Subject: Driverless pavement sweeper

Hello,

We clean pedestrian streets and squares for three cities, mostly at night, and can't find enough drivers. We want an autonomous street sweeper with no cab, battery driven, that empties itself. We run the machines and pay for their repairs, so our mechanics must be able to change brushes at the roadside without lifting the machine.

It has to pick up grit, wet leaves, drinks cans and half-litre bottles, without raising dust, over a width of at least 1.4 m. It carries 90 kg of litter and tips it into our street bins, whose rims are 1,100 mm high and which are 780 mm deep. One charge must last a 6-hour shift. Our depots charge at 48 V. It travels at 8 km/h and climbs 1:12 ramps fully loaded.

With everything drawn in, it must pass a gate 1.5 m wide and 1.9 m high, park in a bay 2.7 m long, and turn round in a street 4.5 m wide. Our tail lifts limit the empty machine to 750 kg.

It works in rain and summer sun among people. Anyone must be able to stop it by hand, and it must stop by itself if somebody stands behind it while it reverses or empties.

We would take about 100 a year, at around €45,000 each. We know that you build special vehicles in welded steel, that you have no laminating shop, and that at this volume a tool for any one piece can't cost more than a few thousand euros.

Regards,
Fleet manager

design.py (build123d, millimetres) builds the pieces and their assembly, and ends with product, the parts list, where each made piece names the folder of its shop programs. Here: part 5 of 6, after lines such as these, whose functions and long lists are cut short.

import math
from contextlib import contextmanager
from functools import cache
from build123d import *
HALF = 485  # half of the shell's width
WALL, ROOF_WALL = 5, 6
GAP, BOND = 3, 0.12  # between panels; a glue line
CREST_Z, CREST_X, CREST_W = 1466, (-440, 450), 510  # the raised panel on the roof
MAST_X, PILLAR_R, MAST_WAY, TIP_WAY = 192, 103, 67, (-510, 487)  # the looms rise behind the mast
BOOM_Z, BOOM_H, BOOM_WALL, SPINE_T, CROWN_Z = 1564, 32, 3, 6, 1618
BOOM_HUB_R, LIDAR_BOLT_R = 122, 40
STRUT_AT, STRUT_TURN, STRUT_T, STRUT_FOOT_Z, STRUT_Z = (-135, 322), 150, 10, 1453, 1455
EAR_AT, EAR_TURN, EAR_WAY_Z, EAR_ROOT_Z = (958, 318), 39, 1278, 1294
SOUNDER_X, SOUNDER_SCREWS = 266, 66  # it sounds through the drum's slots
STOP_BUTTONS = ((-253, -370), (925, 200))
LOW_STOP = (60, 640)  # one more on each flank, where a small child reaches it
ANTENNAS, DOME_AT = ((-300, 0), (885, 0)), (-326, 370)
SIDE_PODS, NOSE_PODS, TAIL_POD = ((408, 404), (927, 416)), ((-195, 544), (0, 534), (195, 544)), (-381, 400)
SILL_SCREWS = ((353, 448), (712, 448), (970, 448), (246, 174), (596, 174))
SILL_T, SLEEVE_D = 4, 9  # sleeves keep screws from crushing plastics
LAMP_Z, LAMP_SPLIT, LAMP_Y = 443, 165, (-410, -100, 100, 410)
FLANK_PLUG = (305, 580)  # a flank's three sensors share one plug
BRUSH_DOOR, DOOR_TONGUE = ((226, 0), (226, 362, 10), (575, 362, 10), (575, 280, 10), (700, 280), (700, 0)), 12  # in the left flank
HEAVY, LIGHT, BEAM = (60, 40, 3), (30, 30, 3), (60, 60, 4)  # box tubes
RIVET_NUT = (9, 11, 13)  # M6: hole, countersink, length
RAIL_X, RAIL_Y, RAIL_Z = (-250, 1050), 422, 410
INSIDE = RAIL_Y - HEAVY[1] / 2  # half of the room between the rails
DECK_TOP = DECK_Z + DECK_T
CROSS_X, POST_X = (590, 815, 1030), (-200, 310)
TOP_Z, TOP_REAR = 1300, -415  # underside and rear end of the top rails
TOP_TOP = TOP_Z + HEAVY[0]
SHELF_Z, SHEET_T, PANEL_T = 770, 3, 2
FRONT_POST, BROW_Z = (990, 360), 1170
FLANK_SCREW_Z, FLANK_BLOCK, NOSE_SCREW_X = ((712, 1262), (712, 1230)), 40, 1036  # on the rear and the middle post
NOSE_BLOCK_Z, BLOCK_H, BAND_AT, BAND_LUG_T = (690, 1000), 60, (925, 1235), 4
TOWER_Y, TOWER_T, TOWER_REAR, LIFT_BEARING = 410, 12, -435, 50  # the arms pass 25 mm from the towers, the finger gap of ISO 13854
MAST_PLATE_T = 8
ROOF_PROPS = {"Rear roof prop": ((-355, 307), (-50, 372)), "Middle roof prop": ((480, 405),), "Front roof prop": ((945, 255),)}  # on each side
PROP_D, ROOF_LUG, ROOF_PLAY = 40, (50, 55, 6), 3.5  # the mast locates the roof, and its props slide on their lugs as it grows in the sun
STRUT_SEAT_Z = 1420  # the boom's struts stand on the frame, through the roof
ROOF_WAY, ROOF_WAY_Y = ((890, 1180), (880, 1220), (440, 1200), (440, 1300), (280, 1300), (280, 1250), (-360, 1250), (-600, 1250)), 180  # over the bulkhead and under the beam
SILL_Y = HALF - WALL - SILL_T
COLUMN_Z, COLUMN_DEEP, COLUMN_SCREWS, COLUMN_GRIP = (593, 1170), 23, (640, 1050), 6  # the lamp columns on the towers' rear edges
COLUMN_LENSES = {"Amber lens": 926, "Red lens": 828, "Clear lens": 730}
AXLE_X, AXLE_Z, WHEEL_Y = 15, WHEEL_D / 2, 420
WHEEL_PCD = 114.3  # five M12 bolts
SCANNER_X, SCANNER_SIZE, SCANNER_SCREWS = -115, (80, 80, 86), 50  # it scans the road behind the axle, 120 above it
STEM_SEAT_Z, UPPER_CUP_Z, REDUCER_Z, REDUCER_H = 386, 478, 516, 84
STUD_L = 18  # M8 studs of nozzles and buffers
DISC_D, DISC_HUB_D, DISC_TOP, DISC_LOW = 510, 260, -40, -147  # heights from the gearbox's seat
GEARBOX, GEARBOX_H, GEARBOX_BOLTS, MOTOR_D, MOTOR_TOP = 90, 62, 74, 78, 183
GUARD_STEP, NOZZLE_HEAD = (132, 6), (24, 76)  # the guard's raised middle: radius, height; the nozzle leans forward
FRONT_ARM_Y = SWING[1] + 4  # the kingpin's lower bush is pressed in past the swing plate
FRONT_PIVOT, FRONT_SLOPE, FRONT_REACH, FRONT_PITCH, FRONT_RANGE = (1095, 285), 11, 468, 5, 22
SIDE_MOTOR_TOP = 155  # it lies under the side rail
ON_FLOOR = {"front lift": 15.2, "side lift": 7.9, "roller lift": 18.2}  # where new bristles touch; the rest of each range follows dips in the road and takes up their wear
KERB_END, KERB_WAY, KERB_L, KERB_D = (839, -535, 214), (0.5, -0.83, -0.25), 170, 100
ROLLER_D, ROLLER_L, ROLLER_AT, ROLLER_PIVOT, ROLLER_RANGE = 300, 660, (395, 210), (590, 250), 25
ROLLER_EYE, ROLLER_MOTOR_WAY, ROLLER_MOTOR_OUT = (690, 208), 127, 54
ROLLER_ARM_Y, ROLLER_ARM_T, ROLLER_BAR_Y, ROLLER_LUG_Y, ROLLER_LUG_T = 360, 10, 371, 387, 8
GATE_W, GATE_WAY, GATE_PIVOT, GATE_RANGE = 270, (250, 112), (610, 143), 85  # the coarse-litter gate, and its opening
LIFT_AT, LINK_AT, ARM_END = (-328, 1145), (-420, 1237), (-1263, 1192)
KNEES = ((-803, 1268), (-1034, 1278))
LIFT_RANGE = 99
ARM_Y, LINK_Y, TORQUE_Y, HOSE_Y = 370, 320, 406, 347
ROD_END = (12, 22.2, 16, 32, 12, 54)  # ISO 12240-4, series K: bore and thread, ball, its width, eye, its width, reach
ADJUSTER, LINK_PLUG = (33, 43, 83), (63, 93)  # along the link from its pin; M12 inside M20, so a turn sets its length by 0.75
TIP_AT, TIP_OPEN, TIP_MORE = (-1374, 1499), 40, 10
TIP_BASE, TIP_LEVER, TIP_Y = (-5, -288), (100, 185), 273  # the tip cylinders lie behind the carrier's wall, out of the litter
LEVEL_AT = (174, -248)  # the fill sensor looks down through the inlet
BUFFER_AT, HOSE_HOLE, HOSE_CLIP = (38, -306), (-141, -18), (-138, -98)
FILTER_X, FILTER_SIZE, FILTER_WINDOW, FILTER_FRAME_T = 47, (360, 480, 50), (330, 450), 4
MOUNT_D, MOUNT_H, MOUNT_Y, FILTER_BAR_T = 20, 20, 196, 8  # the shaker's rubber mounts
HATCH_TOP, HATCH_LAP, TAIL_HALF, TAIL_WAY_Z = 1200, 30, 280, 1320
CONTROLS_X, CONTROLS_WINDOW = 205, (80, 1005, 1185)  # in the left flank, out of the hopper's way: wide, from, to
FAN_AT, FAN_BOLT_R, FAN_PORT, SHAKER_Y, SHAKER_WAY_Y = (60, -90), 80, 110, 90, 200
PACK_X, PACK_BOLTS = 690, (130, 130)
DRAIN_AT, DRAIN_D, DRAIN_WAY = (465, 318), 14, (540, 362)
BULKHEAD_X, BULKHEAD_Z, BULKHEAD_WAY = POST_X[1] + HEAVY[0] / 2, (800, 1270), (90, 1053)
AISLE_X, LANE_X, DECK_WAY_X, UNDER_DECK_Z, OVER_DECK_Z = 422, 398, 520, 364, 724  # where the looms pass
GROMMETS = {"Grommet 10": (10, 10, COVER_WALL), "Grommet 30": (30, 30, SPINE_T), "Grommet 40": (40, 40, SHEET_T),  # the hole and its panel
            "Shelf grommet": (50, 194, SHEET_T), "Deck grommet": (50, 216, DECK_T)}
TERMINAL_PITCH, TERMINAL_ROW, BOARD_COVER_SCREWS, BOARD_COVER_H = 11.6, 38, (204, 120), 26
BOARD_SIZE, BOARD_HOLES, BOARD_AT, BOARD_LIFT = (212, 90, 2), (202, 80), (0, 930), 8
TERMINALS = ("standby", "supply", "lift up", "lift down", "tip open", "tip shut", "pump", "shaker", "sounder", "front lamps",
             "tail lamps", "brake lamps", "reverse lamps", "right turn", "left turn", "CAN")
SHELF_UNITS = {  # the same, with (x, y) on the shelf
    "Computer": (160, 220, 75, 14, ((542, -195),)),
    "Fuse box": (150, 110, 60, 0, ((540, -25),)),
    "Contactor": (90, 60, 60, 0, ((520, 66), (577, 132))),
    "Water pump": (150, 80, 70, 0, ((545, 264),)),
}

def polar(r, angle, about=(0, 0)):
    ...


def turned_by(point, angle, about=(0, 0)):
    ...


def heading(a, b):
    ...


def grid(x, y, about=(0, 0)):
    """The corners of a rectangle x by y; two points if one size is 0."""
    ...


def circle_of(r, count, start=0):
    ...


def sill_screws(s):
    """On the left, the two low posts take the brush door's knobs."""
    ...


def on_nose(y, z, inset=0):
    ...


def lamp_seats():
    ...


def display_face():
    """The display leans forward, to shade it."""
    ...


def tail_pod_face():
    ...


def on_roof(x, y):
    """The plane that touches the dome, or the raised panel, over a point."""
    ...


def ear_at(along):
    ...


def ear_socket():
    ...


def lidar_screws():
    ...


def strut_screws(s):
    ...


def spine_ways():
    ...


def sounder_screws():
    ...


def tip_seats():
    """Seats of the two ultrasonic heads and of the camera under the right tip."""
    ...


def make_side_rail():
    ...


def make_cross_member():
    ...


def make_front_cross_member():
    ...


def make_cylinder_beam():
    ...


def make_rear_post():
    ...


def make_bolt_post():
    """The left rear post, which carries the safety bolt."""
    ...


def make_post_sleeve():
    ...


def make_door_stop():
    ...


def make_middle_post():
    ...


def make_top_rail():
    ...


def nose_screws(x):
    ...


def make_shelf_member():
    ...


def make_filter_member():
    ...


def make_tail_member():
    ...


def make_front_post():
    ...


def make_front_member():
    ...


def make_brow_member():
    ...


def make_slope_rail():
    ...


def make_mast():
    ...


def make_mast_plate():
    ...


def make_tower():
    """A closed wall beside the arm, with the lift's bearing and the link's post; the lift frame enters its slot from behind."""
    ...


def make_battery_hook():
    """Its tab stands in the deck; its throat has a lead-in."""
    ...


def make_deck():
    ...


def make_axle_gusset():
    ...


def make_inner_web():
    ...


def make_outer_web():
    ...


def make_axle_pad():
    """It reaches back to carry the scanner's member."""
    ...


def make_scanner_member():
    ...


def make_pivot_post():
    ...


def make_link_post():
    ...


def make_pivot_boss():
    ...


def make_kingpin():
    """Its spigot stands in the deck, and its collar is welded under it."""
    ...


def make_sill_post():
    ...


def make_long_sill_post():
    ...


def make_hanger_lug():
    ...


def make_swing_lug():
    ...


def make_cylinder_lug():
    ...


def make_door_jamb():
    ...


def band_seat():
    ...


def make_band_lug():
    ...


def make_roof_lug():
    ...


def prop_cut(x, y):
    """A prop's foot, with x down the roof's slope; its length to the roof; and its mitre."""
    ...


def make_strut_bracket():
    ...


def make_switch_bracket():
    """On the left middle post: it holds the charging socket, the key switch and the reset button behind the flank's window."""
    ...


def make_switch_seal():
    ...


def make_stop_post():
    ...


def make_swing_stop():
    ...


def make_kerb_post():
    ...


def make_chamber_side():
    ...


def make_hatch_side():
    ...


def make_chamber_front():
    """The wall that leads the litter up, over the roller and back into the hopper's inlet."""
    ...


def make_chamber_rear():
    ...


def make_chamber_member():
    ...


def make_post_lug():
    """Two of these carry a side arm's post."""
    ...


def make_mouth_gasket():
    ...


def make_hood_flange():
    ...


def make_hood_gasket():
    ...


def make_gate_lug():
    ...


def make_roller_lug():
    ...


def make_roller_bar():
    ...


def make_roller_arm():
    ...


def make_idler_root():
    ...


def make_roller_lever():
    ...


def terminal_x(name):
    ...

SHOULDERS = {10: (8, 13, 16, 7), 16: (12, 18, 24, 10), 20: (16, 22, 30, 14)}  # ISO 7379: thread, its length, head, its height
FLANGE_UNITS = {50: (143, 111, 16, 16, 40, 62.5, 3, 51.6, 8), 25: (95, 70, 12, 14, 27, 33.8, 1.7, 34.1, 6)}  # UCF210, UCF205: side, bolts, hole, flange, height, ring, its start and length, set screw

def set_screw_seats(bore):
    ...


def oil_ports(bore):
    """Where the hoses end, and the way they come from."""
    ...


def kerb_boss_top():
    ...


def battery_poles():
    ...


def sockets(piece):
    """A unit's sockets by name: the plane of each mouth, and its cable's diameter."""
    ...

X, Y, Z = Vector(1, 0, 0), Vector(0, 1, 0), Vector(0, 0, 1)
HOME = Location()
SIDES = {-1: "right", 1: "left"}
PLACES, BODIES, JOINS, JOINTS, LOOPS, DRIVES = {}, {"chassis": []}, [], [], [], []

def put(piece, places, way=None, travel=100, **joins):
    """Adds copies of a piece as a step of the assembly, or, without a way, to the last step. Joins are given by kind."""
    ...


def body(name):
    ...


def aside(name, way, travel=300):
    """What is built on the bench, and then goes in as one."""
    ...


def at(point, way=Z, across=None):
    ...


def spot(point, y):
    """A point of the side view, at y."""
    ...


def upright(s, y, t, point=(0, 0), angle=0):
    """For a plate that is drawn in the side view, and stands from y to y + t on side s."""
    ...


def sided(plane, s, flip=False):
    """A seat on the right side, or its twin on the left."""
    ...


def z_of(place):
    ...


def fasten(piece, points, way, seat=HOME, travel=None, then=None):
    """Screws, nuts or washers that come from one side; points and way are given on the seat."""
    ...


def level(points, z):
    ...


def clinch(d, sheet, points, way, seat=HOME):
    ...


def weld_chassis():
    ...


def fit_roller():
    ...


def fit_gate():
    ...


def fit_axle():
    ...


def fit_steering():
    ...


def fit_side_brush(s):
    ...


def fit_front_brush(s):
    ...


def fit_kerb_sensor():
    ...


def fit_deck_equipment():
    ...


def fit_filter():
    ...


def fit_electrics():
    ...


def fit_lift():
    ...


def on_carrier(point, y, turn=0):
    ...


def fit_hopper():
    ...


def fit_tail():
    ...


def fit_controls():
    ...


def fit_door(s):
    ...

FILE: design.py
def fit_stop(name, seat, wall, base, up=0):
    """A stop button through a panel; its contacts unclip, so that the panel can come off."""
    put("Stop collar", seat.offset(up).location, seat.z_dir, 30, glue=base)
    put("Stop body", seat.location, seat.z_dir, 30)
    with body(name):
        put("Stop head", seat.location)
    put("Stop nut", seat.offset(-wall - 6).location, -seat.z_dir, 30)
    put("Stop contacts", seat.location, -seat.z_dir, 30)
    JOINTS.append({"name": name, "type": "slide", "on": "chassis", "moves": name, "at": seat.origin, "axis": -seat.z_dir, "range": [0, 5]})


def fit_side(s):
    side = SIDES[s]
    column = put("Lamp column", upright(s, TOWER_Y, TOWER_T), s * Y)
    for piece, z in COLUMN_LENSES.items():
        put(piece, upright(s, TOWER_Y, TOWER_T, (TOWER_REAR - COLUMN_DEEP, z)), glue=column)
    fasten("Cap screw M5x16", [(TOWER_REAR - COLUMN_GRIP, s * (TOWER_Y + TOWER_T / 2), z) for z in COLUMN_SCREWS], -X)
    sill = put("Left sill plate" if s > 0 else "Sill plate", upright(s, SILL_Y, SILL_T), s * Y)
    fit_door(s)
    blocks = [spot((x, z), s * (RAIL_Y + HEAVY[1] / 2)) for x, heights in zip(POST_X, FLANK_SCREW_Z) for z in heights]
    with aside(side + " flank", s * Y, 200):
        flank = put(side.title() + " flank", HOME, Z, glue=sill)
        holders = [*put("Flank block", [at(p, s * Y, X) for p in blocks], -s * Y, glue=flank), put(side.title() + " band block", HOME, -s * Y, glue=flank)]
        for holder, p in zip(holders, [*blocks, spot(BAND_AT, s * band_seat())]):
            put("Insert M6x10", at(p, -s * Y), -s * Y, 20, press=holder)
        put(side.title() + " door seal", HOME, -s * Y, glue=flank)
        put("Flank plug", at(spot(FLANK_PLUG, s * (HALF - WALL)), -s * Y, Z), -s * Y, glue=flank)
        put("Oval sensor", [at(spot(p, s * HALF), s * Y, X) for p in SIDE_PODS], s * Y, 30, glue=flank)
        turn = Pos(0, 0, TAIL_POD[1]) * Rot(90 + 90 * s, 0, 0) * Pos(0, 0, -TAIL_POD[1])
        pod = put("Tail pod", turn, z_of(turn * tail_pod_face().location), glue=flank)
        put("Corner sensor", turn * tail_pod_face().offset(-14).location, z_of(turn * tail_pod_face().location), 30, glue=pod)
        fit_stop(side + " stop", Plane(spot(LOW_STOP, s * HALF), x_dir=X, z_dir=s * Y), WALL, flank)
    fasten("Button screw M6x16", [spot(p, s * (HALF - WALL)) for p in sill_screws(s)], s * Y)
    if s > 0:
        put("Brush door", upright(s, SILL_Y, SILL_T), [-Z * DOOR_TONGUE, Y * 100])
        fasten("Star knob M6x16", [spot(p, HALF - WALL) for p in SILL_SCREWS[3:]], Y)
    for knob, point, y in (*[("Star knob M6x55", (p.X, p.Z), INSIDE) for p in blocks], ("Star knob M6x20", BAND_AT, band_seat() - BAND_LUG_T)):
        for piece, out in (("Large washer M6", 0), (knob, 2)):  # by hand, through the door and the hopper's bay
            fasten(piece, [spot(point, s * (y - out))], -s * Y, travel=110)


def fit_nose():
    with aside("nose", [X * 70, Z * 200, X * 600]):
        nose = put("Nose", HOME, Z)
        for piece in ("Lower nose bracket", "Upper nose bracket"):
            put(piece, HOME, -X, glue=nose)
        for s, side in SIDES.items():
            for piece in (" low nose block", " high nose block"):
                put(side.title() + piece, HOME, -X - s * Y, glue=nose)
        for piece, seats in zip(("Right lens", "Middle lens", "Left lens"), (lamp_seats()[:1], lamp_seats()[1:3], lamp_seats()[3:])):
            with aside(piece.lower(), seats[0].z_dir, 100):
                lens = put(piece, HOME, Z, glue=nose)
                for seat in seats:
                    put("Lamp module", seat.offset(0.4).location, -seat.z_dir, 30, glue=lens)
        for y, z in NOSE_PODS:
            put("Oval sensor" if y else "Nose radar", on_nose(y, z).location, on_nose(y, z).z_dir, 30, glue=nose)
        housing = put("Display housing", HOME, X, glue=nose)
        put("Display", display_face().location, display_face().z_dir, glue=housing)
    fasten("Cap screw M6x10", level(nose_screws(NOSE_SCREW_X), DECK_TOP + SHEET_T), Z, travel=500, then=Y * 200)
    fasten("Cap screw M6x16", level(nose_screws(FRONT_POST[0]), BROW_Z + LIGHT[0] + SHEET_T), Z)
    for s in SIDES:
        for z in NOSE_BLOCK_Z:
            seat = at((FRONT_POST[0] + LIGHT[0] / 2 - LIGHT[2], s * FRONT_POST[1], z), -X)
            put("Tapping screw 6.3x32", seat, [-X * 80, Z * (BROW_Z - 20 - z), -s * Y * 180, Z * 400])


def under_roof(piece, place, travel=35):
    start = place.position
    way = [start, start + z_of(place) * travel, *[Vector(x, math.copysign(ROOF_WAY_Y, start.Y), z) for x, z in ROOF_WAY if x < start.X]]
    put(piece, place, [b - a for a, b in zip(way, way[1:])])

def fit_roof():
    props = [(piece, prop_cut(x, s * y)[0].location) for piece, points in ROOF_PROPS.items() for x, y in points for s in SIDES]
    struts = grid(0, 2 * STRUT_AT[1], (STRUT_AT[0], 0))
    with aside("roof", Z, 400):
        roof = put("Roof", HOME, Z)
        put("Grommet 30", Pos(MAST_X - MAST_WAY, 0, CREST_Z - ROOF_WALL), Z, 20)
        for piece, seat in props:
            put("Insert M6x10", seat * Rot(180, 0, 0), -z_of(seat), 20, press=put(piece, seat, -Z, glue=roof))
        for piece, point in zip(("Antenna", "Antenna", "Radio dome"), (*ANTENNAS, DOME_AT)):
            put(piece, on_roof(*point).offset(BOND / 2).location, on_roof(*point).z_dir, 30, glue=roof)
        for name, point in zip(("rear stop", "front stop"), STOP_BUTTONS):
            seat = on_roof(*point)
            boss = put("Stop seat", seat.location, seat.z_dir, 30, glue=roof)
            fit_stop(name, seat, ROOF_WALL, boss, 8)
        for s, side in SIDES.items():
            ear = put(side.title() + " ear", HOME, Vector(1, s, 1).normalized(), glue=roof)
            put("Ear camera", sided(ear_socket(), s).location, -Z, glue=ear)
            foot = put(side.title() + " strut foot", HOME, Z, glue=roof)
            put("Torque bush", at((STRUT_AT[0], s * STRUT_AT[1], STRUT_FOOT_Z), -Z), Z, 20, press=foot)
    for _, seat in props:
        for piece, out in (("Screw sleeve", 0), ("Large washer M6", ROOF_LUG[2]), ("Star knob M6x16", ROOF_LUG[2] + 2)):
            under_roof(piece, seat * at((0, 0, -out), -Z))
    put("Strut post", [Pos(x, y, STRUT_SEAT_Z) for x, y in struts], Z, 50)
    pillars = [(MAST_X + x, y) for x, y in circle_of(PILLAR_R, 4, 45)]
    fasten("Screw sleeve", level(pillars, CREST_Z - ROOF_WALL), Z)
    put("Drum", Pos(MAST_X, 0, CREST_Z) * Rot(0, 0, 135), Z, 150, glue=roof)
    with aside("boom", Z, 200):
        spine = put("Boom spine", HOME, Z)
        put("Grommet 30", [Pos(x, y, BOOM_Z) for x, y in spine_ways()], Z, 20)
        put("Pillar", [Pos(x, y, CREST_Z) for x, y in pillars], -Z)
        fasten("Cap screw M6x16", level(pillars, BOOM_Z + SPINE_T), Z)
        for s, foot in zip(SIDES, struts):
            put("Strut", Pos(*foot, STRUT_Z) * Rot(0, 0, s * STRUT_TURN) * Rot(90, 0, 0) * Pos(0, 0, -STRUT_T / 2), -Z)
            fasten("Cap screw M5x16", level(strut_screws(s), BOOM_Z + SPINE_T), Z)
        clinch(5, spine, level(sounder_screws(), BOOM_Z + SPINE_T), Z)
        put("Sounder", at((SOUNDER_X, 0, BOOM_Z), -Z, X), -Z)
        fasten("Cap screw M5x12", level(sounder_screws(), BOOM_Z - 3), -Z)
        put("Lidar ring", Pos(MAST_X, 0, BOOM_Z + SPINE_T), Z)
        put("Boom cover", HOME, Z, glue=spine)
        put("Lidar", Pos(MAST_X, 0, CROWN_Z), Z)
        put("Lidar cap", Pos(MAST_X, 0, CROWN_Z))
        fasten("Cap screw M5x60", level(lidar_screws(), BOOM_Z), -Z)
        for s, side in SIDES.items():
            housing = put(side.title() + " tip housing", HOME, -Z, glue=spine)
            for piece, p in zip(("Tip sensor", "Tip sensor", "Tip camera"), tip_seats()):
                put(piece, sided(p, s).offset(-8).location, sided(p, s).z_dir, 30, glue=housing)
    fasten("Cap screw M6x25", level(pillars, CREST_Z - ROOF_WALL - MAST_PLATE_T), -Z, travel=190, then=-X * 900)
    for point in level(struts, STRUT_SEAT_Z - ROOF_LUG[2]):
        under_roof("Cap screw M5x50", at(point, -Z), 100)


# Looms and hoses are tied to the frame every 200 mm and beside each plug, and hoses are clamped on their nipples; ties and clamps are left out
CABLES = []


def cable(d, *way, finish="black rubber"):
    """Straight runs with round bends; None keeps a coordinate. A body's name starts a run that this body carries; between two runs the cable hangs free."""
    runs, marks, last = [["chassis"]], [], Vector()
    for item in way:
        if isinstance(item, str):
            runs.append([item])
        else:
            last = Vector(*[old if new is None else new for old, new in zip(last, item)])
            runs[-1].append(last)
    for holder, *points in runs:
        legs = [b - a for a, b in zip(points, points[1:])]
        turns = [0, *[math.tan(math.radians(a.get_angle(b) / 2)) for a, b in zip(legs, legs[1:])], 0]
        room = [5 * d, *[min(5 * d, (leg.length - 1) / (a + b or 1)) for leg, a, b in zip(legs, turns, turns[1:])], 5 * d]
        reach = [turn * min(a, b) for turn, a, b in zip(turns, room, room[1:])]
        for start, leg, before, after in zip(points, legs, reach, reach[1:]):
            marks += [[holder, start + leg.normalized() * along, leg.normalized()] for along in (before, leg.length - after)]
    CABLES.append({"d": d, "finish": finish, "through": marks})


def inlet(piece, k, point, way, out=30):
    """The last leg of a cable: it ends at a point of a copy, and comes from a way."""
    return [(PLACES[piece][k] * Pos(Vector(point) + way * along)).position for along in (out, 0)]


def plug(piece, name, k=0, z=None):
    """From a unit's socket straight out: to the aisle if it lies level, else to a height."""
    mouth, d = sockets(piece)[name]
    mouth = Plane(PLACES[piece][k] * mouth.location)
    start = mouth.origin
    if abs(mouth.z_dir.X) > 0.5:
        return [start, Vector(AISLE_X, start.Y, start.Z)]
    return [start, Vector(start.X, start.Y, z or start.Z + mouth.z_dir.Z * (3 * d + 3))]


def terminal(name, z=850):
    """From one of the control board's terminals, down out of its cover."""
    x, y = BULKHEAD_X + BOARD_LIFT + 5, BOARD_AT[0] + terminal_x(name)
    return [Vector(x, y, BOARD_AT[1] - TERMINAL_ROW), Vector(x, y, z)]


def link(d, start, end, *between, finish="black rubber"):
    cable(d, *start, *between, *end[::-1], finish=finish)


def over_shelf(d, start, y, end, finish="black rubber"):
    """Along the bulkhead's foot, across the aisle, and from above into a gland."""
    link(d, start, end, (None, y, None), (AISLE_X + 18, y, None), (None, None, end[1].Z), finish=finish)


def down(x, y, low=700):
    """Across to a lane of the aisle, and down through the shelf."""
    return [(x, y, None), (x, y, low)]


def under_deck(s, lane):
    """Through shelf and deck, and forward under the first cross member."""
    y = s * (42 + 10 * lane)
    return [*down(LANE_X, y + s * 22), (DECK_WAY_X, y, 540), (DECK_WAY_X, y, UNDER_DECK_Z), (620, y + s * 44, UNDER_DECK_Z)]


def to_controls(piece, x, y, d):
    """Up the aisle, over the bulkhead, and down behind it to the left flank."""
    return [(None, None, TOP_Z - 16), (BULKHEAD_X + 10, y, None), (x, y, None), *inlet(piece, 0, (0, 0, -36), -Z, d)]


def wire_supply():
    red = "red rubber"
    for k, (s, side) in enumerate(SIDES.items()):
        for (x, y, z), pole, finish in zip(battery_poles(), (" minus", " plus"), ("black rubber", red)):
            start, end = inlet("Battery", k, (x - 12, y, z + 7.5), -X, 50)[::-1], plug("Fuse box", side + pole, z=915)
            link(11, start, end, (AISLE_X - 2, s * 74 + y / 7, None), (None, None, end[1].Z), finish=finish)
    cable(16, *plug("Fuse box", "charge"), *to_controls("Charge socket", CONTROLS_X, 310, 100), finish="orange rubber")
    for k, name in enumerate(("to contactors", "from contactors")):
        link(14, plug("Fuse box", name, z=890 + 20 * k), plug("Contactor", "main", k, 890 + 20 * k), finish=red)
        over_shelf(5, plug("Safety relay", f"coil {k + 1}", z=808 + 6 * k), 52 + 7 * k, plug("Contactor", "coil", k, 865))
    link(14, plug("Contactor", "link"), plug("Contactor", "link", 1), finish=red)
    for pole, y, finish in (("minus", 115, "black rubber"), ("plus", 140, red)):
        link(12, plug("Fuse box", pole, z=960), plug("Traction controller", pole, z=794), (455, y, None), (None, None, 794), finish=finish)
    for k, d in enumerate((9, 16, 16, 9)):
        z = 1043 + 16 * (d < 16)
        link(d, plug("Fuse box", f"driver {k}", z=z), plug("Motor driver", "supply", k, z), finish=red)
    for d, piece, name, gland, z, y in ((11, "Converter 24 V", "out", "24 V in", 800, 30), (9, "Converter 24 V", "in", "to 24 V", 812, 42),
                                       (9, "Converter 12 V", "out", "12 V in", 822, -20), (8, "Converter 12 V", "in", "to 12 V", 831, -8), (5, "Safety relay", "supply", "relay", 820, 4)):
        over_shelf(d, plug(piece, name, z=z), y, plug("Fuse box", gland, z=885), red)
    link(9, plug("Fuse box", "actuators", z=1040), plug("Actuator driver", "supply", z=1040), finish=red)
    link(7, terminal("supply", 840), plug("Fuse box", "board", z=895), (AISLE_X + 10, -32, None), (None, None, 895), finish=red)
    link(4, plug("Converter 12 V", "standby", z=840), terminal("standby", 840))
    link(7, plug("Computer", "supply"), plug("Fuse box", "computer", z=940), (None, None, 940))
    link(4, plug("Computer", "relay"), plug("Safety relay", "computer", z=plug("Computer", "relay")[1].Z))
    for k, (name, piece) in enumerate((("key", "Key switch"), ("reset", "Reset button"))):
        cable(5, *plug("Safety relay", name), (AISLE_X + 14, 6 * k - 327, None), *to_controls(piece, 262 + 6 * k, 372 + 6 * k, 45))
    cable(5, *plug("Safety relay", "right stop", z=785), (300, -386, None), (LOW_STOP[0], None, None), *inlet("Stop contacts", 0, (0, 0, -47), -Z))
    cable(5, *plug("Safety relay", "left stop", z=848), (AISLE_X + 14, -315, None), (None, None, TOP_Z - 16), (BULKHEAD_X + 10, 384, None), (120, None, None), *inlet("Stop contacts", 1, (0, 0, -47), -Z))
    for k, start in enumerate(([*plug("Safety relay", "scanner", z=826), (LANE_X, -232, None)], plug("Computer", "scanner"))):
        x = SCANNER_X - 27 - 6 * k
        cable(5, *start, (None, None, 712 + 6 * k), (LANE_X, -372 - 6 * k, 700), (None, None, 560), (170, None, 470), (x, -330, 450), (x, -330, 168), *inlet("Rear scanner", 0, (-8 - 14 * k, -40, -18), -Y, 60))


def wire_bus():
    nodes, z = (("Motor driver", 0), ("Motor driver", 1), ("Actuator driver", 0), ("Motor driver", 2), ("Motor driver", 3)), 1068
    link(4, plug("Computer", "bus"), plug("Motor driver", "bus in", z=z), (None, None, z))
    for (a, i), (b, k) in zip(nodes, nodes[1:]):
        link(4, plug(a, "bus out", i, z), plug(b, "bus in", k, z))
    link(4, plug("Motor driver", "bus out", 3, 815), plug("Traction controller", "bus in", z=815))
    link(4, plug("Traction controller", "bus out", z=815), terminal("CAN", 815), (BULKHEAD_X + 13, 240, None))


def along_front_arm(s, lane, up):
    """Past the kingpin and the lift pin, with a loop at each, and along the top of the arm."""
    name, y = SIDES[s] + " front", FRONT_ARM_Y
    return [(800, s * (112 + 10 * lane), UNDER_DECK_Z - 4), (880, s * (112 + 10 * lane), UNDER_DECK_Z - 4),
            name + " bracket", (1000, s * (y - 38), 350 + up), (1085, s * (y - 38), 350 + up),
            name + " arm", *[spot(turned_by((along, 34), FRONT_SLOPE, FRONT_PIVOT), s * (y + up - beside)) for along, beside in ((85, 44), (125, 44), (180, 0), (350, 0))]]


def wire_drives():
    gland, near = (-MOTOR_D / 2 - 11, 0, MOTOR_TOP - 18), UNDER_DECK_Z
    for k, (s, side) in enumerate(SIDES.items()):
        cable(6, *plug("Actuator driver", side + " swing"), *under_deck(s, 0), (790, s * 96, near), (1060, s * 96, near),
              side + " front swing actuator case", *inlet("Swing actuator", k, (-38, -22 * s, 33), -s * Y, 12))
        cable(7, *plug("Motor driver", "a", 3 * k), (LANE_X + 10, s * 220, None), *under_deck(s, 1), *along_front_arm(s, 0, -5), *inlet("Disc motor", k, gland, -X, 50))
        cable(6, *plug("Actuator driver", side + " lift"), *under_deck(s, 3), (790, s * 150, near), (870, s * 165, near - 30), side + " front lift actuator case", *inlet("Actuator 100", k, (-38, 0, 18), -Z, 25))
        cable(7, *plug("Motor driver", "b", 3 * k), (LANE_X + 18, s * 220, None), *under_deck(s, 4), (650, s * 160, near), (650, s * 375, near), side + " side arm",
              *inlet("Side motor", k, (gland[0], 0, SIDE_MOTOR_TOP - 18), -X, 50))
        cable(6, *plug("Actuator driver", side + " side"), *under_deck(s, 5), (636, s * 245, near + 6), side + " side actuator case", *inlet("Actuator 50", 1 + k, (-60, 0, 33), -X, 12))
    for name, s, y, end in (("roller", -1, 0, inlet("Actuator 50", 0, (-55, 0, 54), -X, 8)), ("gate", 1, 30, inlet("Swing actuator", 2, (22, 0, 42), X, 12))):
        cable(6, *plug("Actuator driver", name), *down(LANE_X, s * 124), (DECK_WAY_X, y, 540), (None, None, near), (570, None, None), name + " actuator case", *end)
    y = ROLLER_ARM_Y + ROLLER_ARM_T + ROLLER_MOTOR_OUT
    cable(14, *plug("Motor driver", "a", 2), (AISLE_X + 30, 90, None), (AISLE_X, -230, None), (None, None, 700), (445, -378, 580), (445, -378, 400), (500, -400, 350), "roller frame", (520, -y, 255), spot(polar(48, 20, ROLLER_AT), -y))
    y, z = BULKHEAD_WAY
    cable(7, *plug("Motor driver", "b", 2, z), (AISLE_X + 18, None, None), (None, -y, None), (290, None, None), *inlet("Fan", 0, (55, 0, 110), X, 50))
    cable(12, *plug("Motor driver", "a", 1), (LANE_X + 6, -162, 1012), (None, None, OVER_DECK_Z), (470, 75, None), (810, 75, None), (810, 48, 660), (810, 48, REDUCER_Z + 72))
    cable(14, *plug("Motor driver", "b", 1), (LANE_X + 6, -142, 1012), (None, None, 680), (540, 0, None), (PACK_X - 56, 0, None))
    for k, (d, name) in enumerate(((11, "u"), (11, "v"), (11, "w"), (6, "encoder"))):
        start, x = plug("Traction controller", name, z=818), 131 - 14 * k
        cable(d, *start, (LANE_X, 192 + 14 * k, 788), (None, None, 700 + 6 * k), (None, 380, 585 + 13 * k), (170, None, 470 + 13 * k), (AXLE_X + x, 335, 330), *inlet("Transaxle", 0, (x, 270, 25), Y, 65))


def wire_body():
    for k, (name, x, s) in enumerate(zip(TERMINALS[2:6], (-1, 1, -1, 1), (-1, -1, 1, 1))):  # valve coils
        y = s * (70 + 4 * x)
        cable(4, *terminal(name), *down(LANE_X + 12, 96 + 5 * k, 690), (520, y, 650), (PACK_X + 68 * x, y, None), (None, s * 28, None), (None, None, DECK_TOP + 162))
    cable(4, *plug("Computer", "pressure"), (None, None, 690), (540, 0, DECK_TOP + 145), (PACK_X - 62, None, None))
    cable(4, *terminal("pump"), (AISLE_X + 12, 150, None), (None, None, 900), *inlet("Water pump", 0, (-55, 0, 63), Z, 64))
    y, z = BULKHEAD_WAY
    cable(4, *terminal("shaker"), (385, y, None), (None, None, z), (200, None, None), (FILTER_X, SHAKER_WAY_Y, 960), *inlet("Shaker", 0, (0, 29, 24), Y, SHAKER_WAY_Y - SHAKER_Y - 29))
    cable(4, *plug("Computer", "stroke"), (None, None, z + 10), (None, y, None), (200, None, None), (110, 170, 1250), "lift cylinder case", *inlet("Lift cylinder", 0, (0, -25, 46), -Y))
    cable(4, *terminal("front lamps"), *down(LANE_X + 12, -96, OVER_DECK_Z), (1070, None, None), (1080, -300, 600), *inlet("Lamp module", 0, (-2.5, 0, 0), -Z, 45))
    for k, (s, side) in enumerate(SIDES.items()):
        cable(4, *terminal(side + " turn"), *down(LANE_X + 12, s * 102, OVER_DECK_Z), (1070, None, None), (1080, s * 306, 600), *inlet("Lamp module", 3 * k, (0, 5, 0), -Z, 45))
    cable(4, *plug("Computer", "level"), (None, None, 700), (262, LEVEL_AT[1], None), (230, None, 745), *inlet("Level sensor", 0, (0, 0, -34), -Z, 36))
    for k in range(len(LAMP_Y) - 1):
        link(4, inlet("Lamp module", k, (2.5, 0, 0), -Z)[::-1], inlet("Lamp module", k + 1, (-2.5, 0, 0), -Z)[::-1])
    for k, (piece, index) in enumerate((("Oval sensor", 4), ("Nose radar", 0), ("Oval sensor", 5))):
        cable(4, *plug("Computer", f"nose {k}"), (None, None, OVER_DECK_Z), (500, 5 * k - 90, None), (1070, None, None), *inlet(piece, index, (0, 0, -12), -Z, 45))
    for k, (s, side) in enumerate(SIDES.items()):  # the flanks
        cable(6, *plug("Computer", side + " flank"), *down(AISLE_X - 16, 50 * s - 180, 690), (None, s * 420, None), (360, s * 458, 670), *inlet("Flank plug", k, (30, 0, 10), X, 50))
        tails = [inlet("Flank plug", k, (-30, s * x, 10), -X)[::-1] for x in (0, -6, 6)]
        for lane in range(2):
            end = inlet("Oval sensor", 2 * k + lane, (0, 0, -12), -Z, 20)
            cable(4, *tails[lane], (325 + 8 * lane, s * 453, end[0].Z), *end)
        cable(4, *tails[2], (260, s * 457, TAIL_POD[1] + 22), (-300, None, None), *[(TAIL_POD[0] - 3, s * y, TAIL_POD[1]) for y in (452, HALF + 10.5)])
    way = Vector(KERB_WAY).normalized()
    cable(4, *plug("Computer", "kerb"), (None, None, 700), (460, -366, 580), (460, -366, 368), (640, -366, 345), (700, -345, 300), *[Vector(KERB_END) - way * (KERB_L + out) for out in (25, 0)])


def wire_roof():
    def from_computer(name):
        return [*plug("Computer", name), (None, None, 1290)]

    def up_the_mast(name, x, y):
        x += MAST_X - MAST_WAY
        return [*from_computer(name), (AISLE_X - 40, -90 + y, 1385), (x, -90 + y, 1385), (x, y, 1385)]

    cable(7, *up_the_mast("lidar", 8, 0), (MAST_X - MAST_WAY + 8, 0, 1495), (MAST_X, 0, 1535), (MAST_X, 0, CROWN_Z))
    for k, s in enumerate(SIDES):
        for lane, (piece, index) in enumerate((("Tip sensor", 2 * k), ("Tip sensor", 2 * k + 1), ("Tip camera", k))):
            x, y, z = MAST_X - MAST_WAY + 4 * lane - 5, s * 3, BOOM_Z + 24
            way = Vector(TIP_WAY[0] + 5 * (lane - 1), s * (TIP_WAY[1] + 3 * (-1, 1, 1)[lane]), z)
            cable(4, *up_the_mast(f"roof {3 * k + lane}", 4 * lane - 5, y), (x, y, z), (x + 8, s * 140, z), (-278 + 5 * lane, s * 392, z), (-440, s * (470 + 5 * lane), z), way, way - Z * 32,
                  *inlet(piece, index, (0, 0, 0), -Z, 20))
        cable(4, *from_computer(f"roof {6 + k}"), *[(x, -s * y, EAR_WAY_Z) for x, y in (ear_at(-80), ear_at(190))], PLACES["Ear camera"][k].position)
        x = TOWER_REAR - 16
        cable(5, (x, s * 383, TOP_TOP - 15), (x, s * (TOWER_Y - 2), None), (x, None, TOP_Z - 30), (x, s * (TOWER_Y + TOWER_T / 2), COLUMN_Z[1] + 40), (x, None, COLUMN_Z[1]))
    cable(4, *from_computer("roof 8"), (1040, -60, 1230), *inlet("Display", 0, (0, 17, -9), -Z, 50))
    cable(4, *from_computer("roof 9"), *inlet("Antenna", 1, (0, 0, -ROOF_WALL), -Z, 40))
    for name, piece in (("roof 10", "Antenna"), ("roof 11", "Radio dome")):
        cable(4, *from_computer(name), (300, -120, 1378), (80, -120, 1378), *inlet(piece, 0, (0, 0, -ROOF_WALL), -Z, 45))
    cable(5, *plug("Safety relay", "rear stop"), (AISLE_X, -330, None), (None, None, 1290), (300, -200, 1378), (100, None, None), *inlet("Stop contacts", 2, (0, 0, -47), -Z, 45))
    cable(5, *plug("Safety relay", "front stop"), (AISLE_X, -322, None), (None, None, 1270), (800, 206, 1250), *inlet("Stop contacts", 3, (0, 0, -47), -Z, 35))
    for k, name in enumerate(TERMINALS[-6:-1]):  # the five lamp circuits of the tail
        cable(4, *terminal(name), (AISLE_X, None, None), (None, None, 1292), (-200, 8 * k - 16, None), *[(TOP_REAR - PANEL_T + out, None, TAIL_WAY_Z) for out in (70, 0)])
    x = MAST_X - MAST_WAY
    cable(4, *terminal("sounder"), (AISLE_X, None, None), (None, None, 1290), (AISLE_X - 40, 90, 1385), (x, 90, 1385), (x, 8, 1385), (x, 8, 1495), (MAST_X, 20, BOOM_Z - 24), (SOUNDER_X - 25, 0, None))


def to_carrier(s, shift, up=0):
    """Round the torque tube, along a lift arm, up the carrier's side and in through its grommet."""
    y, lean = s * (HOSE_Y - up), heading(LIFT_AT, KNEES[0])
    arm = [polar(110, lean + 32, LIFT_AT), polar(260, lean, LIFT_AT), *KNEES, (KNEES[1][0] - 65, KNEES[1][1])]
    hole = on_carrier(HOSE_HOLE, y) + Vector(shift, 0, up)
    return [(-190, y, 1000 + shift), "lift frame", *[spot(p, y) + Z * shift for p in arm],
            "carrier", on_carrier((-40, -145), y) + X * shift, on_carrier((-105, -95), y) + X * shift, hole, (None, s * (TIP_Y - 80), None)]


def lay_hoses():
    def from_pack(s, lane):
        """From the valve block, round the filter box, and up behind the bulkhead."""
        x, y, z = PACK_X + 20 * (lane - 1), s * 90, DECK_TOP + 133 + 12 * lane
        return [(x, s * 55, z), (x, y, z), (450, y, z), (400, s * 360, z + 70), (250 - 12 * lane, s * 360, z + 70), (250 - 12 * lane, s * 360, 1000 + 12 * lane)]

    for lane, port in enumerate(oil_ports(40)):
        end = inlet("Lift cylinder", 0, *port, 40)
        cable(9, *from_pack(1 - 2 * lane, 2), (end[0].X + 60, 300 * (1 - 2 * lane), 1120), "lift cylinder case", *end)
    for k, s in enumerate(SIDES):
        for lane, port in enumerate(oil_ports(25)):
            cable(9, *from_pack(s, lane), *to_carrier(s, 10 * lane - 5), on_carrier((-110 + 10 * lane, -60), s * (TIP_Y - 110)), SIDES[s] + " tip cylinder case", *inlet("Tip cylinder", k, *port, 15))
    cable(4, *plug("Computer", "jaw"), (None, None, 696), (None, 360, None), (210, None, None), (None, None, 990), *to_carrier(1, 0, 8),
          on_carrier((-30, -170), TIP_Y - 60), *inlet("Jaw switch", 0, (0, 0, -40), -Z, 14))
    pump = SHELF_UNITS["Water pump"]
    cable(8, *inlet("Tank outlet", 0, (0, 0, 26), Z, 8)[::-1], *inlet("Water pump", 0, (50, -pump[1] / 2 - 12, pump[2] / 2), -Y, 27), finish="blue plastic")
    for k, s in enumerate(SIDES):
        start = inlet("Water pump", 0, (50, pump[1] / 2 + 12, pump[2] / 2), Y, 20)[::-1]
        cable(6, *start, (None, None, 905 + 25 * k), (AISLE_X + 14, None, None), (None, 140, None), *under_deck(s, 2), *along_front_arm(s, 1, 5),
              *[(PLACES["Disc motor"][k] * Pos(x, -50 * s, z)).position for x, z in ((-45, 102), (30, 124))],
              *inlet("Spray nozzle", k, spot(polar(24, 135, NOZZLE_HEAD), 0), spot(polar(1, 135), 0), 22))
    cable(18, (*DRAIN_AT, SHELF_Z - 22), (None, None, 700), (*DRAIN_WAY, 560), (None, None, RAIL_Z - 20))


def assemble():
    weld_chassis()
    fit_roller()
    fit_axle()
    fit_steering()
    for s in SIDES:
        fit_front_brush(s)
    for s in SIDES:
        fit_side_brush(s)
    fit_gate()
    fit_kerb_sensor()
    fit_deck_equipment()
    fit_filter()
    fit_electrics()
    fit_lift()
    fit_hopper()
    fit_controls()
    for s in SIDES:
        fit_side(s)
    fit_nose()
    fit_roof()
    fit_tail()
    wire_supply()
    wire_bus()
    wire_drives()
    wire_body()
    wire_roof()
    lay_hoses()


def copies(piece, shape):
    return [place * shape for place in PLACES[piece]]


# ---------------------------------------------------------------- what the pieces are
STEEL, STRONG, STAINLESS, ALLOY = "mild steel S235", "structural steel S355", "stainless steel 304", "aluminium 5052-H32"
BLACK, WHITE, BLUE, GREY = "#17191c paint", "#f2f3f7 paint", "#2f86e6 paint", "#66727f paint"
MADE = {
    (STEEL, BLACK): "Side rail, Cross member, Rear post, Middle post, Top rail, Shelf member, Filter member, Tail member, Front post, Front member, Brow member, Slope rail, Mast, Mast plate, "
                    "Tower, Axle gusset, Axle pad, Pivot boss, Eye post, Sill post, Long sill post, Post sleeve, Hanger lug, Swing lug, Door jamb, Door stop, "
                    "Chamber side, Chamber front, Chamber rear, Chamber member, Post lug, Roller lug, Roller bar, Roller arm, Roller lever, Front arm, Arm sleeve, Arm lug, Side arm, Kingpin boss, Lift link, "
                    "Filter frame, Funnel side, Funnel wall, Neck flange, Filter post, Arm extension, Head bracket, Kerb post, Tank bar, Tail panel, Shelf, Shaker frame, "
                    "Hatch side, Roller hatch, Hatch tab, Idler root, Idler arm, Hood flange, Litter gate, Gate lever, Gate lug, Arm cheek, Seat post, Band lug, "
                    "Funnel front, Filter bar, Filter hatch, Shelf dam, Shelf lip, Drain spigot, Bolt post, Front cross member, Inner web, Outer web, Scanner member, Switch bracket, "
                    "Stop post, Side bracket, Battery hook, Roof lug, Strut bracket, Link plug",
    (STRONG, BLACK): "Deck, Kingpin, Fork crown, Fork leg, Steering stem, Swing plate, Swing lever, Cylinder beam, Cylinder lug, "
                     "Arm root, Arm middle, Arm end, Torque tube, Tube plug, Lift stub, Lift crank, Carrier side, Cover tab, Pivot post, Tip post, Swing cheek, Swing stop, "
                     "Link post, Carrier post, Link seat, Lock lug, Stop bridge",
    (STEEL, "zinc steel"): "Steering housing, Stem spacer, Reducer spacer, Brush hub, Skirt strip, Flap strip, Short strip, Gate strip",
    ("steel C45", "blackened steel"): "Front axle, Roller stub",
    ("steel C45", "bright steel"): "Cone spacer",
    (STAINLESS, "stainless steel"): "Carrier back, Carrier wall, Hinge rod, Hopper side, Hopper top, Hopper floor, Hinge tube, Tip bracket, Jaw rim, Top edging, Heel edging, Hopper tab",
    (ALLOY, "aluminium"): "Lower nose bracket, Upper nose bracket, Bulkhead",
    (ALLOY, WHITE): "Sill plate, Left sill plate, Boom spine, Drum",
    (ALLOY, BLUE): "Brush door",
    (ALLOY, BLACK): "Strut",
    ("aluminium 6061-T6", "aluminium"): "Pillar, Lidar ring, Strut post",
    ("ASA", BLUE): "Right flank, Left flank",
    ("ASA", WHITE): "Right door, Left door, Nose, Roof, Boom cover",
    ("ASA", "white plastic"): "Right low nose block, Left low nose block, Right high nose block, Left high nose block, Right band block, Left band block",
    ("resin", "white plastic"): "Board cover",
    ("ABS", "white plastic"): "Flank block, Rear roof prop, Middle roof prop, Front roof prop",
    ("ABS", "#4d5866 plastic"): "Brush guard, Filter cover",
    ("resin", WHITE): "Right ear, Left ear, Right strut foot, Left strut foot, Stop seat",
    ("resin", BLACK): "Right tip housing, Left tip housing, Display housing",
    ("resin", BLUE): "Tail pod",
    ("resin", "#9c9cf0 plastic"): "Right lens, Middle lens, Left lens",
    ("HDPE", "white plastic"): "Water tank",
    ("rubber NR", "#8a7a55 rubber"): "Side skirt, Chamber flap, Short flap, Gate flap",
    ("foam", "black rubber"): "Mouth gasket, Hood gasket, Neck gasket, Jaw seal, Filter seal, Cover gasket, Switch seal",
    ("FR4", "green plastic"): "Control board",
}
STANDARDS = {"Cap screw": "ISO4762", "Button screw": "ISO7380", "Hex bolt": "ISO4017", "Set screw": "ISO4026", "Tapping screw": "TAPPING", "Nut": "ISO4032", "Thin nut": "ISO4035",
             "Lock nut": "ISO7040", "Washer": "ISO7089", "Clinch nut": "CLINCH", "Insert": "INSERT"}
PITCHES = {5: 0.8, 6: 1, 8: 1.25, 12: 1.75, 16: 2, 20: 2.5, 22: 1.5, 40: 1.5}


def thread(d, start, end, male=False, pitch=None):
    return {"male": male, "d": d, "pitch": pitch or PITCHES[d], "from": start, "to": end}


def tapped(d, points, start, end):
    return [thread(d, (x, y, start), (x, y, end)) for x, y in points]


def unit(name, *parts):
    """The entries of one bought unit; each part: piece, material, finish, grams, and its threads if it has any."""
    return {piece: {"bought": name, "material": material, "finish": finish, "grams": grams, **({"threads": more[0]} if more else {})} for piece, material, finish, grams, *more in parts}


def shoulder_screw(piece, d, length, grams):
    size, reach, *_ = SHOULDERS[d]
    return unit(f"shoulder screw {d} x {length}, M{size}, ISO 7379, 12.9", (piece, "alloy steel 12.9", "blackened steel", grams, [thread(size, (0, 0, -d / 4), (0, 0, -reach), True)]))

def pieces():
    found = {piece: {"folder": piece.lower().replace(" ", "_"), "material": material, "finish": finish} for (material, finish), names in MADE.items() for piece in names.split(", ")}
    for piece in PLACES:
        kind, _, size = piece.rpartition(" ")
        if kind in STANDARDS:
            found[piece] = {"bought": f"{STANDARDS[kind]} {size}"}
    found |= {"Standoff": {"bought": "STANDOFF M3x8"}, "Tie rod": {"bought": "ROD M8x390"}}
    for piece, (x, y, t) in GROMMETS.items():
        hole = f"{x} mm hole" if x == y else f"{x} x {y} mm window"
        found[piece] = {"bought": f"rubber grommet for a {hole}, {t} mm panel", "material": "rubber", "finish": "black rubber", "grams": round((x + y) / 10), "flexible": True}
    for entries in (
        shoulder_screw("Eye screw 10x20", 10, 20, 27), shoulder_screw("Pivot screw 16x20", 16, 20, 77), shoulder_screw("Pivot screw 16x40", 16, 40, 108), shoulder_screw("Kingpin 20x50", 20, 50, 225),
        shoulder_screw("Eye screw 10x30", 10, 30, 33), shoulder_screw("Pivot screw 16x50", 16, 50, 124),
        *[unit(f"star knob 25 with a steel stud M6 x {length}", (f"Star knob M6x{length}", "steel and PA6", "black plastic", grams, [thread(6, (0, 0, 0), (0, 0, -length), True)])) for length, grams in ((16, 11), (20, 12), (25, 13), (55, 19))],
        unit("rubber buffer mount 20 x 20 M6, stud 18 mm and tapped hole", ("Mount foot", "zinc steel", "zinc steel", 5.8, tapped(6, [(0, 0)], MOUNT_H, MOUNT_H - 6)), ("Mount rubber", "rubber NR", "black rubber", 5.6),
             ("Mount stud", "zinc steel", "zinc steel", 8.6, [thread(6, (0, 0, 0), (0, 0, -STUD_L), True)])),
        unit("shim ring 35 x 45 x 0.5, steel, DIN 988", ("Shim", "steel", "bright steel", 2.4)),
        unit("rubber bush 14 x 20 x 14", ("Torque bush", "rubber NBR", "black rubber", 3)),
        unit("self-adhesive nylon board support 12 x 5", ("Board pad", "PA6", "white plastic", 0.55)),
        unit("large washer 8.4 x 24 x 2", ("Large washer M8", "steel", "zinc steel", 6)),
        unit("large washer 6.4 x 24 x 2", ("Large washer M6", "steel", "zinc steel", 7)),
        unit("large washer 13 x 37 x 3", ("Large washer M12", "steel", "zinc steel", 22)),
        unit("spherical rod end ISO 12240-4 K, bore 12, M12 right-hand stud, 19 kN", ("Rod end", "zinc steel", "zinc steel", 59, [thread(12, (0, 0, ROD_END[-1]), (0, 0, 21), True)]), ("Rod end ball", "bearing steel", "chrome", 26)),
        unit("hexagon threaded bush, M20 x 40 outside, M12 inside", ("Link adjuster", "steel", "zinc steel", 94, [thread(20, (0, 0, ADJUSTER[2]), (0, 0, ADJUSTER[1]), True), *tapped(12, [(0, 0)], *ADJUSTER[::2])])),
        unit("weld-on spring bolt, hardened pin 20, travel 20, with a hold-back catch", ("Bolt barrel", "steel", "black paint", 170), ("Safety bolt", "steel, hardened", "red paint", 300)),
        unit("large washer 10.5 x 34 x 3", ("Large washer M10", "steel", "zinc steel", 19)),
        unit("parallel key DIN6885 A 8 x 7 x 45", ("Key", "steel C45", "bright steel", 19)),
        unit("blind rivet nut M6, countersunk head, sheet 1.5-4, steel", ("Rivet nut", "zinc steel", "zinc steel", 3.3, tapped(6, [(0, 0)], -RIVET_NUT[2] / 2, -RIVET_NUT[2]))),
        unit("aluminium spacer 9 x 6.4 x 6", ("Screw sleeve", "aluminium", "aluminium", 0.5)),
        unit("aluminium spacer 9 x 6.4 x 12", ("Cover sleeve", "aluminium", "aluminium", 1)),
        unit("rubber foot with stud 30 x 20, M8 x 20, 39 kg", ("Arm bumper", "rubber NR", "black rubber", 30, [thread(8, (0, 0, 0), (0, 0, -20), True)])),
        unit("band clip 12 for a 50 x 30 tube, stainless", ("Hose band", "stainless steel", "stainless steel", 9)),
        unit("self-adhesive yellow collar 60 for an emergency stop", ("Stop collar", "PC", "#e3c64a plastic", 3)),
        unit("multi-tone sounder 24 V 5 W, 97 dB, IP67", ("Sounder", "ABS", "black plastic", 70)),
        unit("flanged composite bush 16 x 18 x 17, flange 24", ("Bush 16", "steel with bronze and PTFE lining", "tin-plated steel", 8)),
        unit("flanged composite bush 30 x 34 x 16, flange 42", ("Bush 30", "steel with bronze and PTFE lining", "tin-plated steel", 32)),
        unit("taper roller bearing 30207, 35 x 72 x 18.25", ("Bearing cup", "bearing steel 100Cr6", "ground steel", 106), ("Bearing cone", "bearing steel 100Cr6", "ground steel", 214)),
        unit("rotary shaft seal 50 x 72 x 8, type AS, nbr", ("Shaft seal", "rubber NBR", "black rubber", 37)),
        *[unit(f"flanged bearing unit {code}, shaft {bore}", (f"Bearing housing {bore}", "cast iron", "green paint", housing),
               (f"Bearing ring {bore}", "bearing steel 100Cr6", "bright steel", ring, [thread(FLANGE_UNITS[bore][-1], p.origin + p.z_dir * 6, p.origin) for p in set_screw_seats(bore)]))
          for code, bore, housing, ring in (("UCF210", 50, 2080, 425), ("UCF205", 25, 690, 90))],
        *[unit(f"electric linear actuator 24 V 60 W, {rating}, stroke {stroke}, self-locking, slotted rod eye, absolute potentiometer", (f"Actuator {stroke}", "aluminium", "black paint", 620 + stroke),
               (f"Actuator {stroke} rod", "stainless steel", "chrome", 180 + stroke)) for stroke, rating in ((50, "1500 N, 6 mm/s"), (100, "2500 N, 6 mm/s"))],
        unit("electric linear actuator 24 V 60 W, 500 N, 35 mm/s, stroke 100, ball screw, absolute potentiometer", ("Swing actuator", "aluminium", "black paint", 720), ("Swing actuator rod", "stainless steel", "chrome", 280)),
        unit("hydraulic cylinder 40/25 x 190, 180 bar, screwed rod eye, load-holding valve, stroke sensor", ("Lift cylinder", "steel", "black paint", 2580), ("Lift cylinder rod", "steel, hard chromed", "chrome", 1660)),
        unit("hydraulic cylinder 25/16 x 85, 210 closed, 180 bar, screwed rod eye, load-holding valve", ("Tip cylinder", "steel", "black paint", 870), ("Tip cylinder rod", "steel, hard chromed", "chrome", 400)),
        *[unit(f"brushless gear motor 48 V 120 W, 27:1, 90 mm frame, {long} long, keyed 20 mm shaft", (piece, "aluminium", GREY, grams),
               (piece + " shaft", "steel", "bright steel", 400, tapped(6, [(0, 0)], DISC_TOP + 0.5, DISC_TOP + 18))) for piece, long, grams in (("Disc motor", MOTOR_TOP, 3100), ("Side motor", SIDE_MOTOR_TOP, 2900))],
        unit("brushless right-angle gear motor 48 V 750 W, 5:1, keyed 25 mm shaft", ("Roller motor", "aluminium", GREY, 6400), ("Roller motor shaft", "steel", "bright steel", 700)),
        unit("transaxle with brushless motor 48 V 2200 W, 24:1, differential, encoder and spring brake", ("Transaxle", "aluminium and steel", "black paint", 37000),
             ("Axle shaft", "steel", "bright steel", 2250, tapped(12, circle_of(WHEEL_PCD / 2, 5), 0, -14))),
        unit("servo gear motor 48 V 400 W, worm 100:1, absolute encoder, hollow shaft 25", ("Steering drive", "aluminium", GREY, 4600), ("Steering output", "bronze and steel", "bright steel", 900)),
        unit("wheel 340 x 96, solid rubber vulcanised on steel, five bolts on 114.3", ("Rear rim", "steel", "black paint", 3700), ("Rear tyre", "rubber", "#202124 rubber", 5300)),
        unit("wheel 340 x 96, solid rubber vulcanised on steel, two sealed ball bearings, bore 25", ("Front rim", "steel", "black paint", 5200), ("Front tyre", "rubber", "#202124 rubber", 5300),
             ("Wheel sleeve", "stainless steel", "stainless steel", 600)),
        unit("disc brush 500, PP bristles", ("Disc brush", "PP", "#1d2733 plastic", 2400)),
        unit("roller brush 300 x 660, eight rows of PP bristles", ("Roller brush", "PP", "#1d2733 plastic", 5500)),
        unit("hydraulic power pack 48 V 800 W, two valves with 24 V coils, reliefs at 150 bar to lift and 90 bar to lower and tip, pressure sensor, 1.5 L", ("Power pack", "aluminium and steel", "black paint", 11000)),
        unit("brushless radial fan 48 V 250 W, outer rotor, with plug and brass inserts", ("Fan", "PA6", "black plastic", 3600, tapped(6, circle_of(FAN_BOLT_R, 4, 45), 0, 12))),
        unit("vibration motor 24 V 15 W, with plug", ("Shaker", "aluminium", "aluminium", 450)),
        unit("pleated panel filter 360 x 480 x 49", ("Filter", "polyester", "white plastic", 1900)),
        unit("diaphragm pump 24 V 24 W, 3 L/min", ("Water pump", "PP", "black plastic", 750)),
        unit("flat spray nozzle with anti-drip valve, on a stalk, M8", ("Spray nozzle", "brass", "brass", 70, [thread(8, (0, 0, 0), (0, 0, -STUD_L), True)])),
        unit("vented push-in tank cap 50", ("Tank cap", "rubber EPDM", "blue rubber", 60)),
        unit("push-in tank outlet 16, with strainer", ("Tank outlet", "rubber EPDM", "black rubber", 10)),
        unit("LiFePO4 battery 48 V 100 Ah with protection, thermistors and main fuse", ("Battery", "steel case", "#2b2f36 paint", 45000)),
        unit("two-channel brushless driver 48 V 30 A, CAN, IP65", ("Motor driver", "aluminium", "aluminium", 800)),
        unit("eight-channel actuator driver 24 V 5 A, potentiometer inputs, CAN, IP65", ("Actuator driver", "aluminium", "aluminium", 850)),
        unit("traction controller 48 V 120 A with brake output, CAN, IP65", ("Traction controller", "aluminium", "aluminium", 2200)),
        unit("DC converter 48 V to 24 V 30 A, IP65", ("Converter 24 V", "aluminium", "aluminium", 900)),
        unit("DC converter 48 V to 12 V 20 A, with a 24 V output limited to 2 A, IP65", ("Converter 12 V", "aluminium", "aluminium", 550)),
        unit("two-channel safety relay 12 V with scanner input, monitored reset and feedback loop, IP65", ("Safety relay", "PA6", "yellow plastic", 250)),
        unit("fanless computer 12 V 60 W with CAN, Ethernet, inputs, tilt sensor, satellite receiver and modem, IP65", ("Computer", "aluminium", "black paint", 2800)),
        unit("fuse box 48 V with isolator, charge relay, 200 A main fuse and twelve branch fuses, IP65", ("Fuse box", "PA6", "black plastic", 1200)),
        unit("contactor 48 V 200 A with precharge, mirror contact and 12 V coil, IP65", ("Contactor", "PA6", "black plastic", 450)),
        unit("charging socket 48 V 50 A, M40", ("Charge socket", "PA6", "black plastic", 90, [thread(40, (0, 0, 0), (0, 0, -36), True)]), ("Socket nut", "PA6", "black plastic", 10, tapped(40, [(0, 0)], 0, 6))),
        unit("rubber cap for the charging socket", ("Socket cap", "rubber EPDM", "black rubber", 14)),
        unit("rubber boot for a battery terminal", ("Terminal boot", "rubber EPDM", "black rubber", 6)),
        *[unit(name, (piece, "PA6", finish, 40, [thread(22, (0, 0, 0), (0, 0, -13), True)]), (piece + " nut", "PA6", "grey plastic", 4, tapped(22, [(0, 0)], 0, 6)))
          for name, piece, finish in (("key switch for a 22 mm hole, IP65", "Key switch", "chrome"), ("flush push button for a 22 mm hole, IP65", "Reset button", "blue plastic"))],
        unit("inductive proximity switch 12 V, M12 x 1, range 4 mm on all metals", ("Jaw switch", "stainless steel", "stainless steel", 25, [thread(12, (0, 0, 4.5), (0, 0, -40), True, 1)])),
        unit("ultrasonic level sensor 12 V, M12 x 1, range 25 to 400 mm", ("Level sensor", "stainless steel", "stainless steel", 22, [thread(12, (0, 0, 6), (0, 0, -34), True, 1)])),
        unit("outdoor safety laser scanner 12 V 4 W, PL d, protective field 3 m, two safety outputs, IP65", ("Rear scanner", "aluminium", "yellow paint", 450, tapped(6, grid(0, SCANNER_SCREWS), 0, -12))),
        unit("ring nut M12 x 1, stainless", ("Switch nut", "stainless steel", "stainless steel", 4, [thread(12, (0, 0, 0), (0, 0, 4), pitch=1)])),
        unit("sealed eight-pin plug and socket", ("Flank plug", "PA6", "black plastic", 28)),
        *[unit(f"self-adhesive EPDM strip 22 x 3, cut for the {side} door", (side.title() + " door seal", "rubber EPDM", "black rubber", 45)) for side in SIDES.values()],
        unit("spring clip for hoses on a 50 mm tube, stainless", ("Arm clip", "stainless spring steel", "stainless steel", 12)),
        unit("emergency stop switch for a 22 mm hole in a 5 or 6 mm panel, 40 mm mushroom, two break contacts", ("Stop body", "pa6", "#c9b27a plastic", 14, [thread(22, (0, 0, -0.5), (0, 0, -13), True)]), ("Stop head", "pa6", "red plastic", 14),
             ("Stop nut", "pa6", "grey plastic", 4, tapped(22, [(0, 0)], 0, 6)), ("Stop contacts", "pa6", "grey plastic", 28)),
        unit("16-line lidar 12 V 9 W", ("Lidar", "PC", "#0e5f73 plastic", 730, tapped(5, circle_of(LIDAR_BOLT_R, 3), 0, 9)), ("Lidar cap", "aluminium", "#dfe4e8 paint", 100)),
        unit("adhesive satellite antenna 160", ("Antenna", "ASA", "white plastic", 210)),
        unit("adhesive 5G antenna", ("Radio dome", "ASA", "white plastic", 60)),
        unit("ultrasonic sensor 12 V, oval housing", ("Oval sensor", "ASA", "white plastic", 45)),
        unit("ultrasonic sensor 12 V, 22 mm", ("Corner sensor", "ASA", "#cfe3f7 plastic", 12)),
        unit("ultrasonic sensor 12 V, 40 mm", ("Tip sensor", "ASA", "white plastic", 20)),
        unit("camera 12 V, 40 mm", ("Tip camera", "aluminium", "#20303a plastic", 35)),
        unit("wide-angle camera 12 V", ("Ear camera", "aluminium", "#59636e paint", 70)),
        unit("kerb camera 12 V in a hood, brass insert", ("Kerb sensor", "PA6", "black plastic", 1100, tapped(8, [(0, 0)], kerb_boss_top(), kerb_boss_top() - 16))),
        unit("LED matrix display 12 V 8 W", ("Display", "PC", "#3a3320 plastic", 190)),
        unit("LED marker module 24 V 0.5 W, white and amber", ("Lamp module", "PC", "clear", 8)),
        unit("LED tail and brake lamp bar 24 V 10 W, with five-circuit outlets for the columns", ("Tail lamp", "PC", "black plastic", 1400)),
        unit("LED rear lamp column 24 V 5 W, separate turn, tail, brake and reversing circuits", ("Lamp column", "PC", "black plastic", 420), ("Amber lens", "PC", "#d9641e plastic", 13), ("Red lens", "PC", "#a3182c plastic", 13), ("Clear lens", "PC", "#d7dbe6 plastic", 13)),
        unit("radar sensor 12 V, 100 mm", ("Nose radar", "ASA", "white plastic", 120)),
        unit("rubber buffer 70 x 40, M8 stud", ("Carrier buffer", "rubber", "black rubber", 160), ("Buffer stud", "zinc steel", "zinc steel", 30, [thread(8, (0, 0, 0), (0, 0, -STUD_L), True)])),
        unit("bonding hinge 60, stainless", ("Fixed leaf", "stainless steel", "stainless steel", 85, [thread(5, (2, 34, z), (-4, 34, z)) for z in (-18, 18)]), ("Door leaf", "stainless steel", "stainless steel", 65)),
        unit("flush cabinet lock 34 x 118, quarter turn", ("Lock case", "zinc", "#a9b0b3 paint", 190, tapped(5, [(0, -20)], -16, -6)), ("Lock spindle", "zinc", "chrome", 20, tapped(5, [(0, 0)], -19, -9))),
        unit("lock cam 75, cranked", ("Lock cam", "steel", "zinc steel", 42)),
        unit("lock clamp 36", ("Lock clamp", "steel", "zinc steel", 40)),
    ):
        found |= entries
    return found


def show():
    def brushes(down, turns):
        move = {"roller lift": ON_FLOOR["roller lift"] * down, "roller": 1080 * turns, "gate": GATE_RANGE * (turns == 3)}
        for side in SIDES.values():
            move |= {side + " front swing": 30 * down, side + " front disc": 360 * turns, side + " side disc": 360 * turns}
            move |= {f"{side} {lift}": ON_FLOOR[lift] * down for lift in ("front lift", "side lift")}
        return move

    return [{"move": {"tip": -TIP_OPEN}, "seconds": 0.8}, {"move": {"lift": LIFT_RANGE}, "seconds": 1.5}, {"move": brushes(1, 1), "seconds": 1},
            {"move": brushes(1, 3) | {"roll": 600}, "seconds": 1.5, "steady": True}, {"move": brushes(1, 4) | {"roll": 800, "steering": 25}, "seconds": 0.8, "steady": True},
            {"move": brushes(0, 5) | {"steering": 0}, "seconds": 0.8}]


if __name__ == "__main__":
    assemble()
    assembly = Compound(children=[
        *copies("Side rail", make_side_rail()),  # Side rail
        *copies("Cross member", make_cross_member()),  # Cross member
        *copies("Front cross member", make_front_cross_member()),  # Front cross member
        *copies("Deck", make_deck()),  # Deck
        *copies("Swing lug", make_swing_lug()),  # Swing lug
        *copies("Hanger lug", make_hanger_lug()),  # Hanger lug
        *copies("Chamber front", make_chamber_front()),  # Chamber front
        *copies("Chamber rear", make_chamber_rear()),  # Chamber rear
        *copies("Hood flange", make_hood_flange()),  # Hood flange
        *copies("Chamber member", make_chamber_member()),  # Chamber member
        *copies("Gate lug", make_gate_lug()),  # Gate lug
        *copies("Pivot boss", make_pivot_boss()),  # Pivot boss
        *copies("Kerb post", make_kerb_post()),  # Kerb post
        *copies("Rear post", make_rear_post()),  # Rear post
        *copies("Bolt post", make_bolt_post()),  # Bolt post
        *copies("Middle post", make_middle_post()),  # Middle post
        *copies("Post sleeve", make_post_sleeve()),  # Post sleeve
        *copies("Door stop", make_door_stop()),  # Door stop
        *copies("Top rail", make_top_rail()),  # Top rail
        *copies("Tower", make_tower()),  # Tower
        *copies("Pivot post", make_pivot_post()),  # Pivot post
        *copies("Link post", make_link_post()),  # Link post
        *copies("Hatch side", make_hatch_side()),  # Hatch side
        *copies("Axle gusset", make_axle_gusset()),  # Axle gusset
        *copies("Outer web", make_outer_web()),  # Outer web
        *copies("Inner web", make_inner_web()),  # Inner web
        *copies("Axle pad", make_axle_pad()),  # Axle pad
        *copies("Scanner member", make_scanner_member()),  # Scanner member
        *copies("Switch bracket", make_switch_bracket()),  # Switch bracket
        *copies("Switch seal", make_switch_seal()),  # Switch seal
        *copies("Post lug", make_post_lug()),  # Post lug
        *copies("Stop post", make_stop_post()),  # Stop post
        *copies("Roller lug", make_roller_lug()),  # Roller lug
        *copies("Sill post", make_sill_post()),  # Sill post
        *copies("Long sill post", make_long_sill_post()),  # Long sill post
        *copies("Kingpin", make_kingpin()),  # Kingpin
        *copies("Swing stop", make_swing_stop()),  # Swing stop
        *copies("Battery hook", make_battery_hook()),  # Battery hook
        *copies("Front post", make_front_post()),  # Front post
        *copies("Door jamb", make_door_jamb()),  # Door jamb
        *copies("Chamber side", make_chamber_side()),  # Chamber side
        *copies("Filter member", make_filter_member()),  # Filter member
        *copies("Shelf member", make_shelf_member()),  # Shelf member
        *copies("Tail member", make_tail_member()),  # Tail member
        *copies("Front member", make_front_member()),  # Front member
        *copies("Cylinder beam", make_cylinder_beam()),  # Cylinder beam
        *copies("Brow member", make_brow_member()),  # Brow member
        *copies("Slope rail", make_slope_rail()),  # Slope rail
        *copies("Band lug", make_band_lug()),  # Band lug
        *copies("Roof lug", make_roof_lug()),  # Roof lug
        *copies("Strut bracket", make_strut_bracket()),  # Strut bracket
        *copies("Cylinder lug", make_cylinder_lug()),  # Cylinder lug
        *copies("Mast", make_mast()),  # Mast
        *copies("Mast plate", make_mast_plate()),  # Mast plate
        *copies("Mouth gasket", make_mouth_gasket()),  # Mouth gasket
        *copies("Hood gasket", make_hood_gasket()),  # Hood gasket
        *copies("Roller bar", make_roller_bar()),  # Roller bar
        *copies("Roller lever", make_roller_lever()),  # Roller lever
        *copies("Idler root", make_idler_root()),  # Idler root
        *copies("Roller arm", make_roller_arm()),  # Roller arm
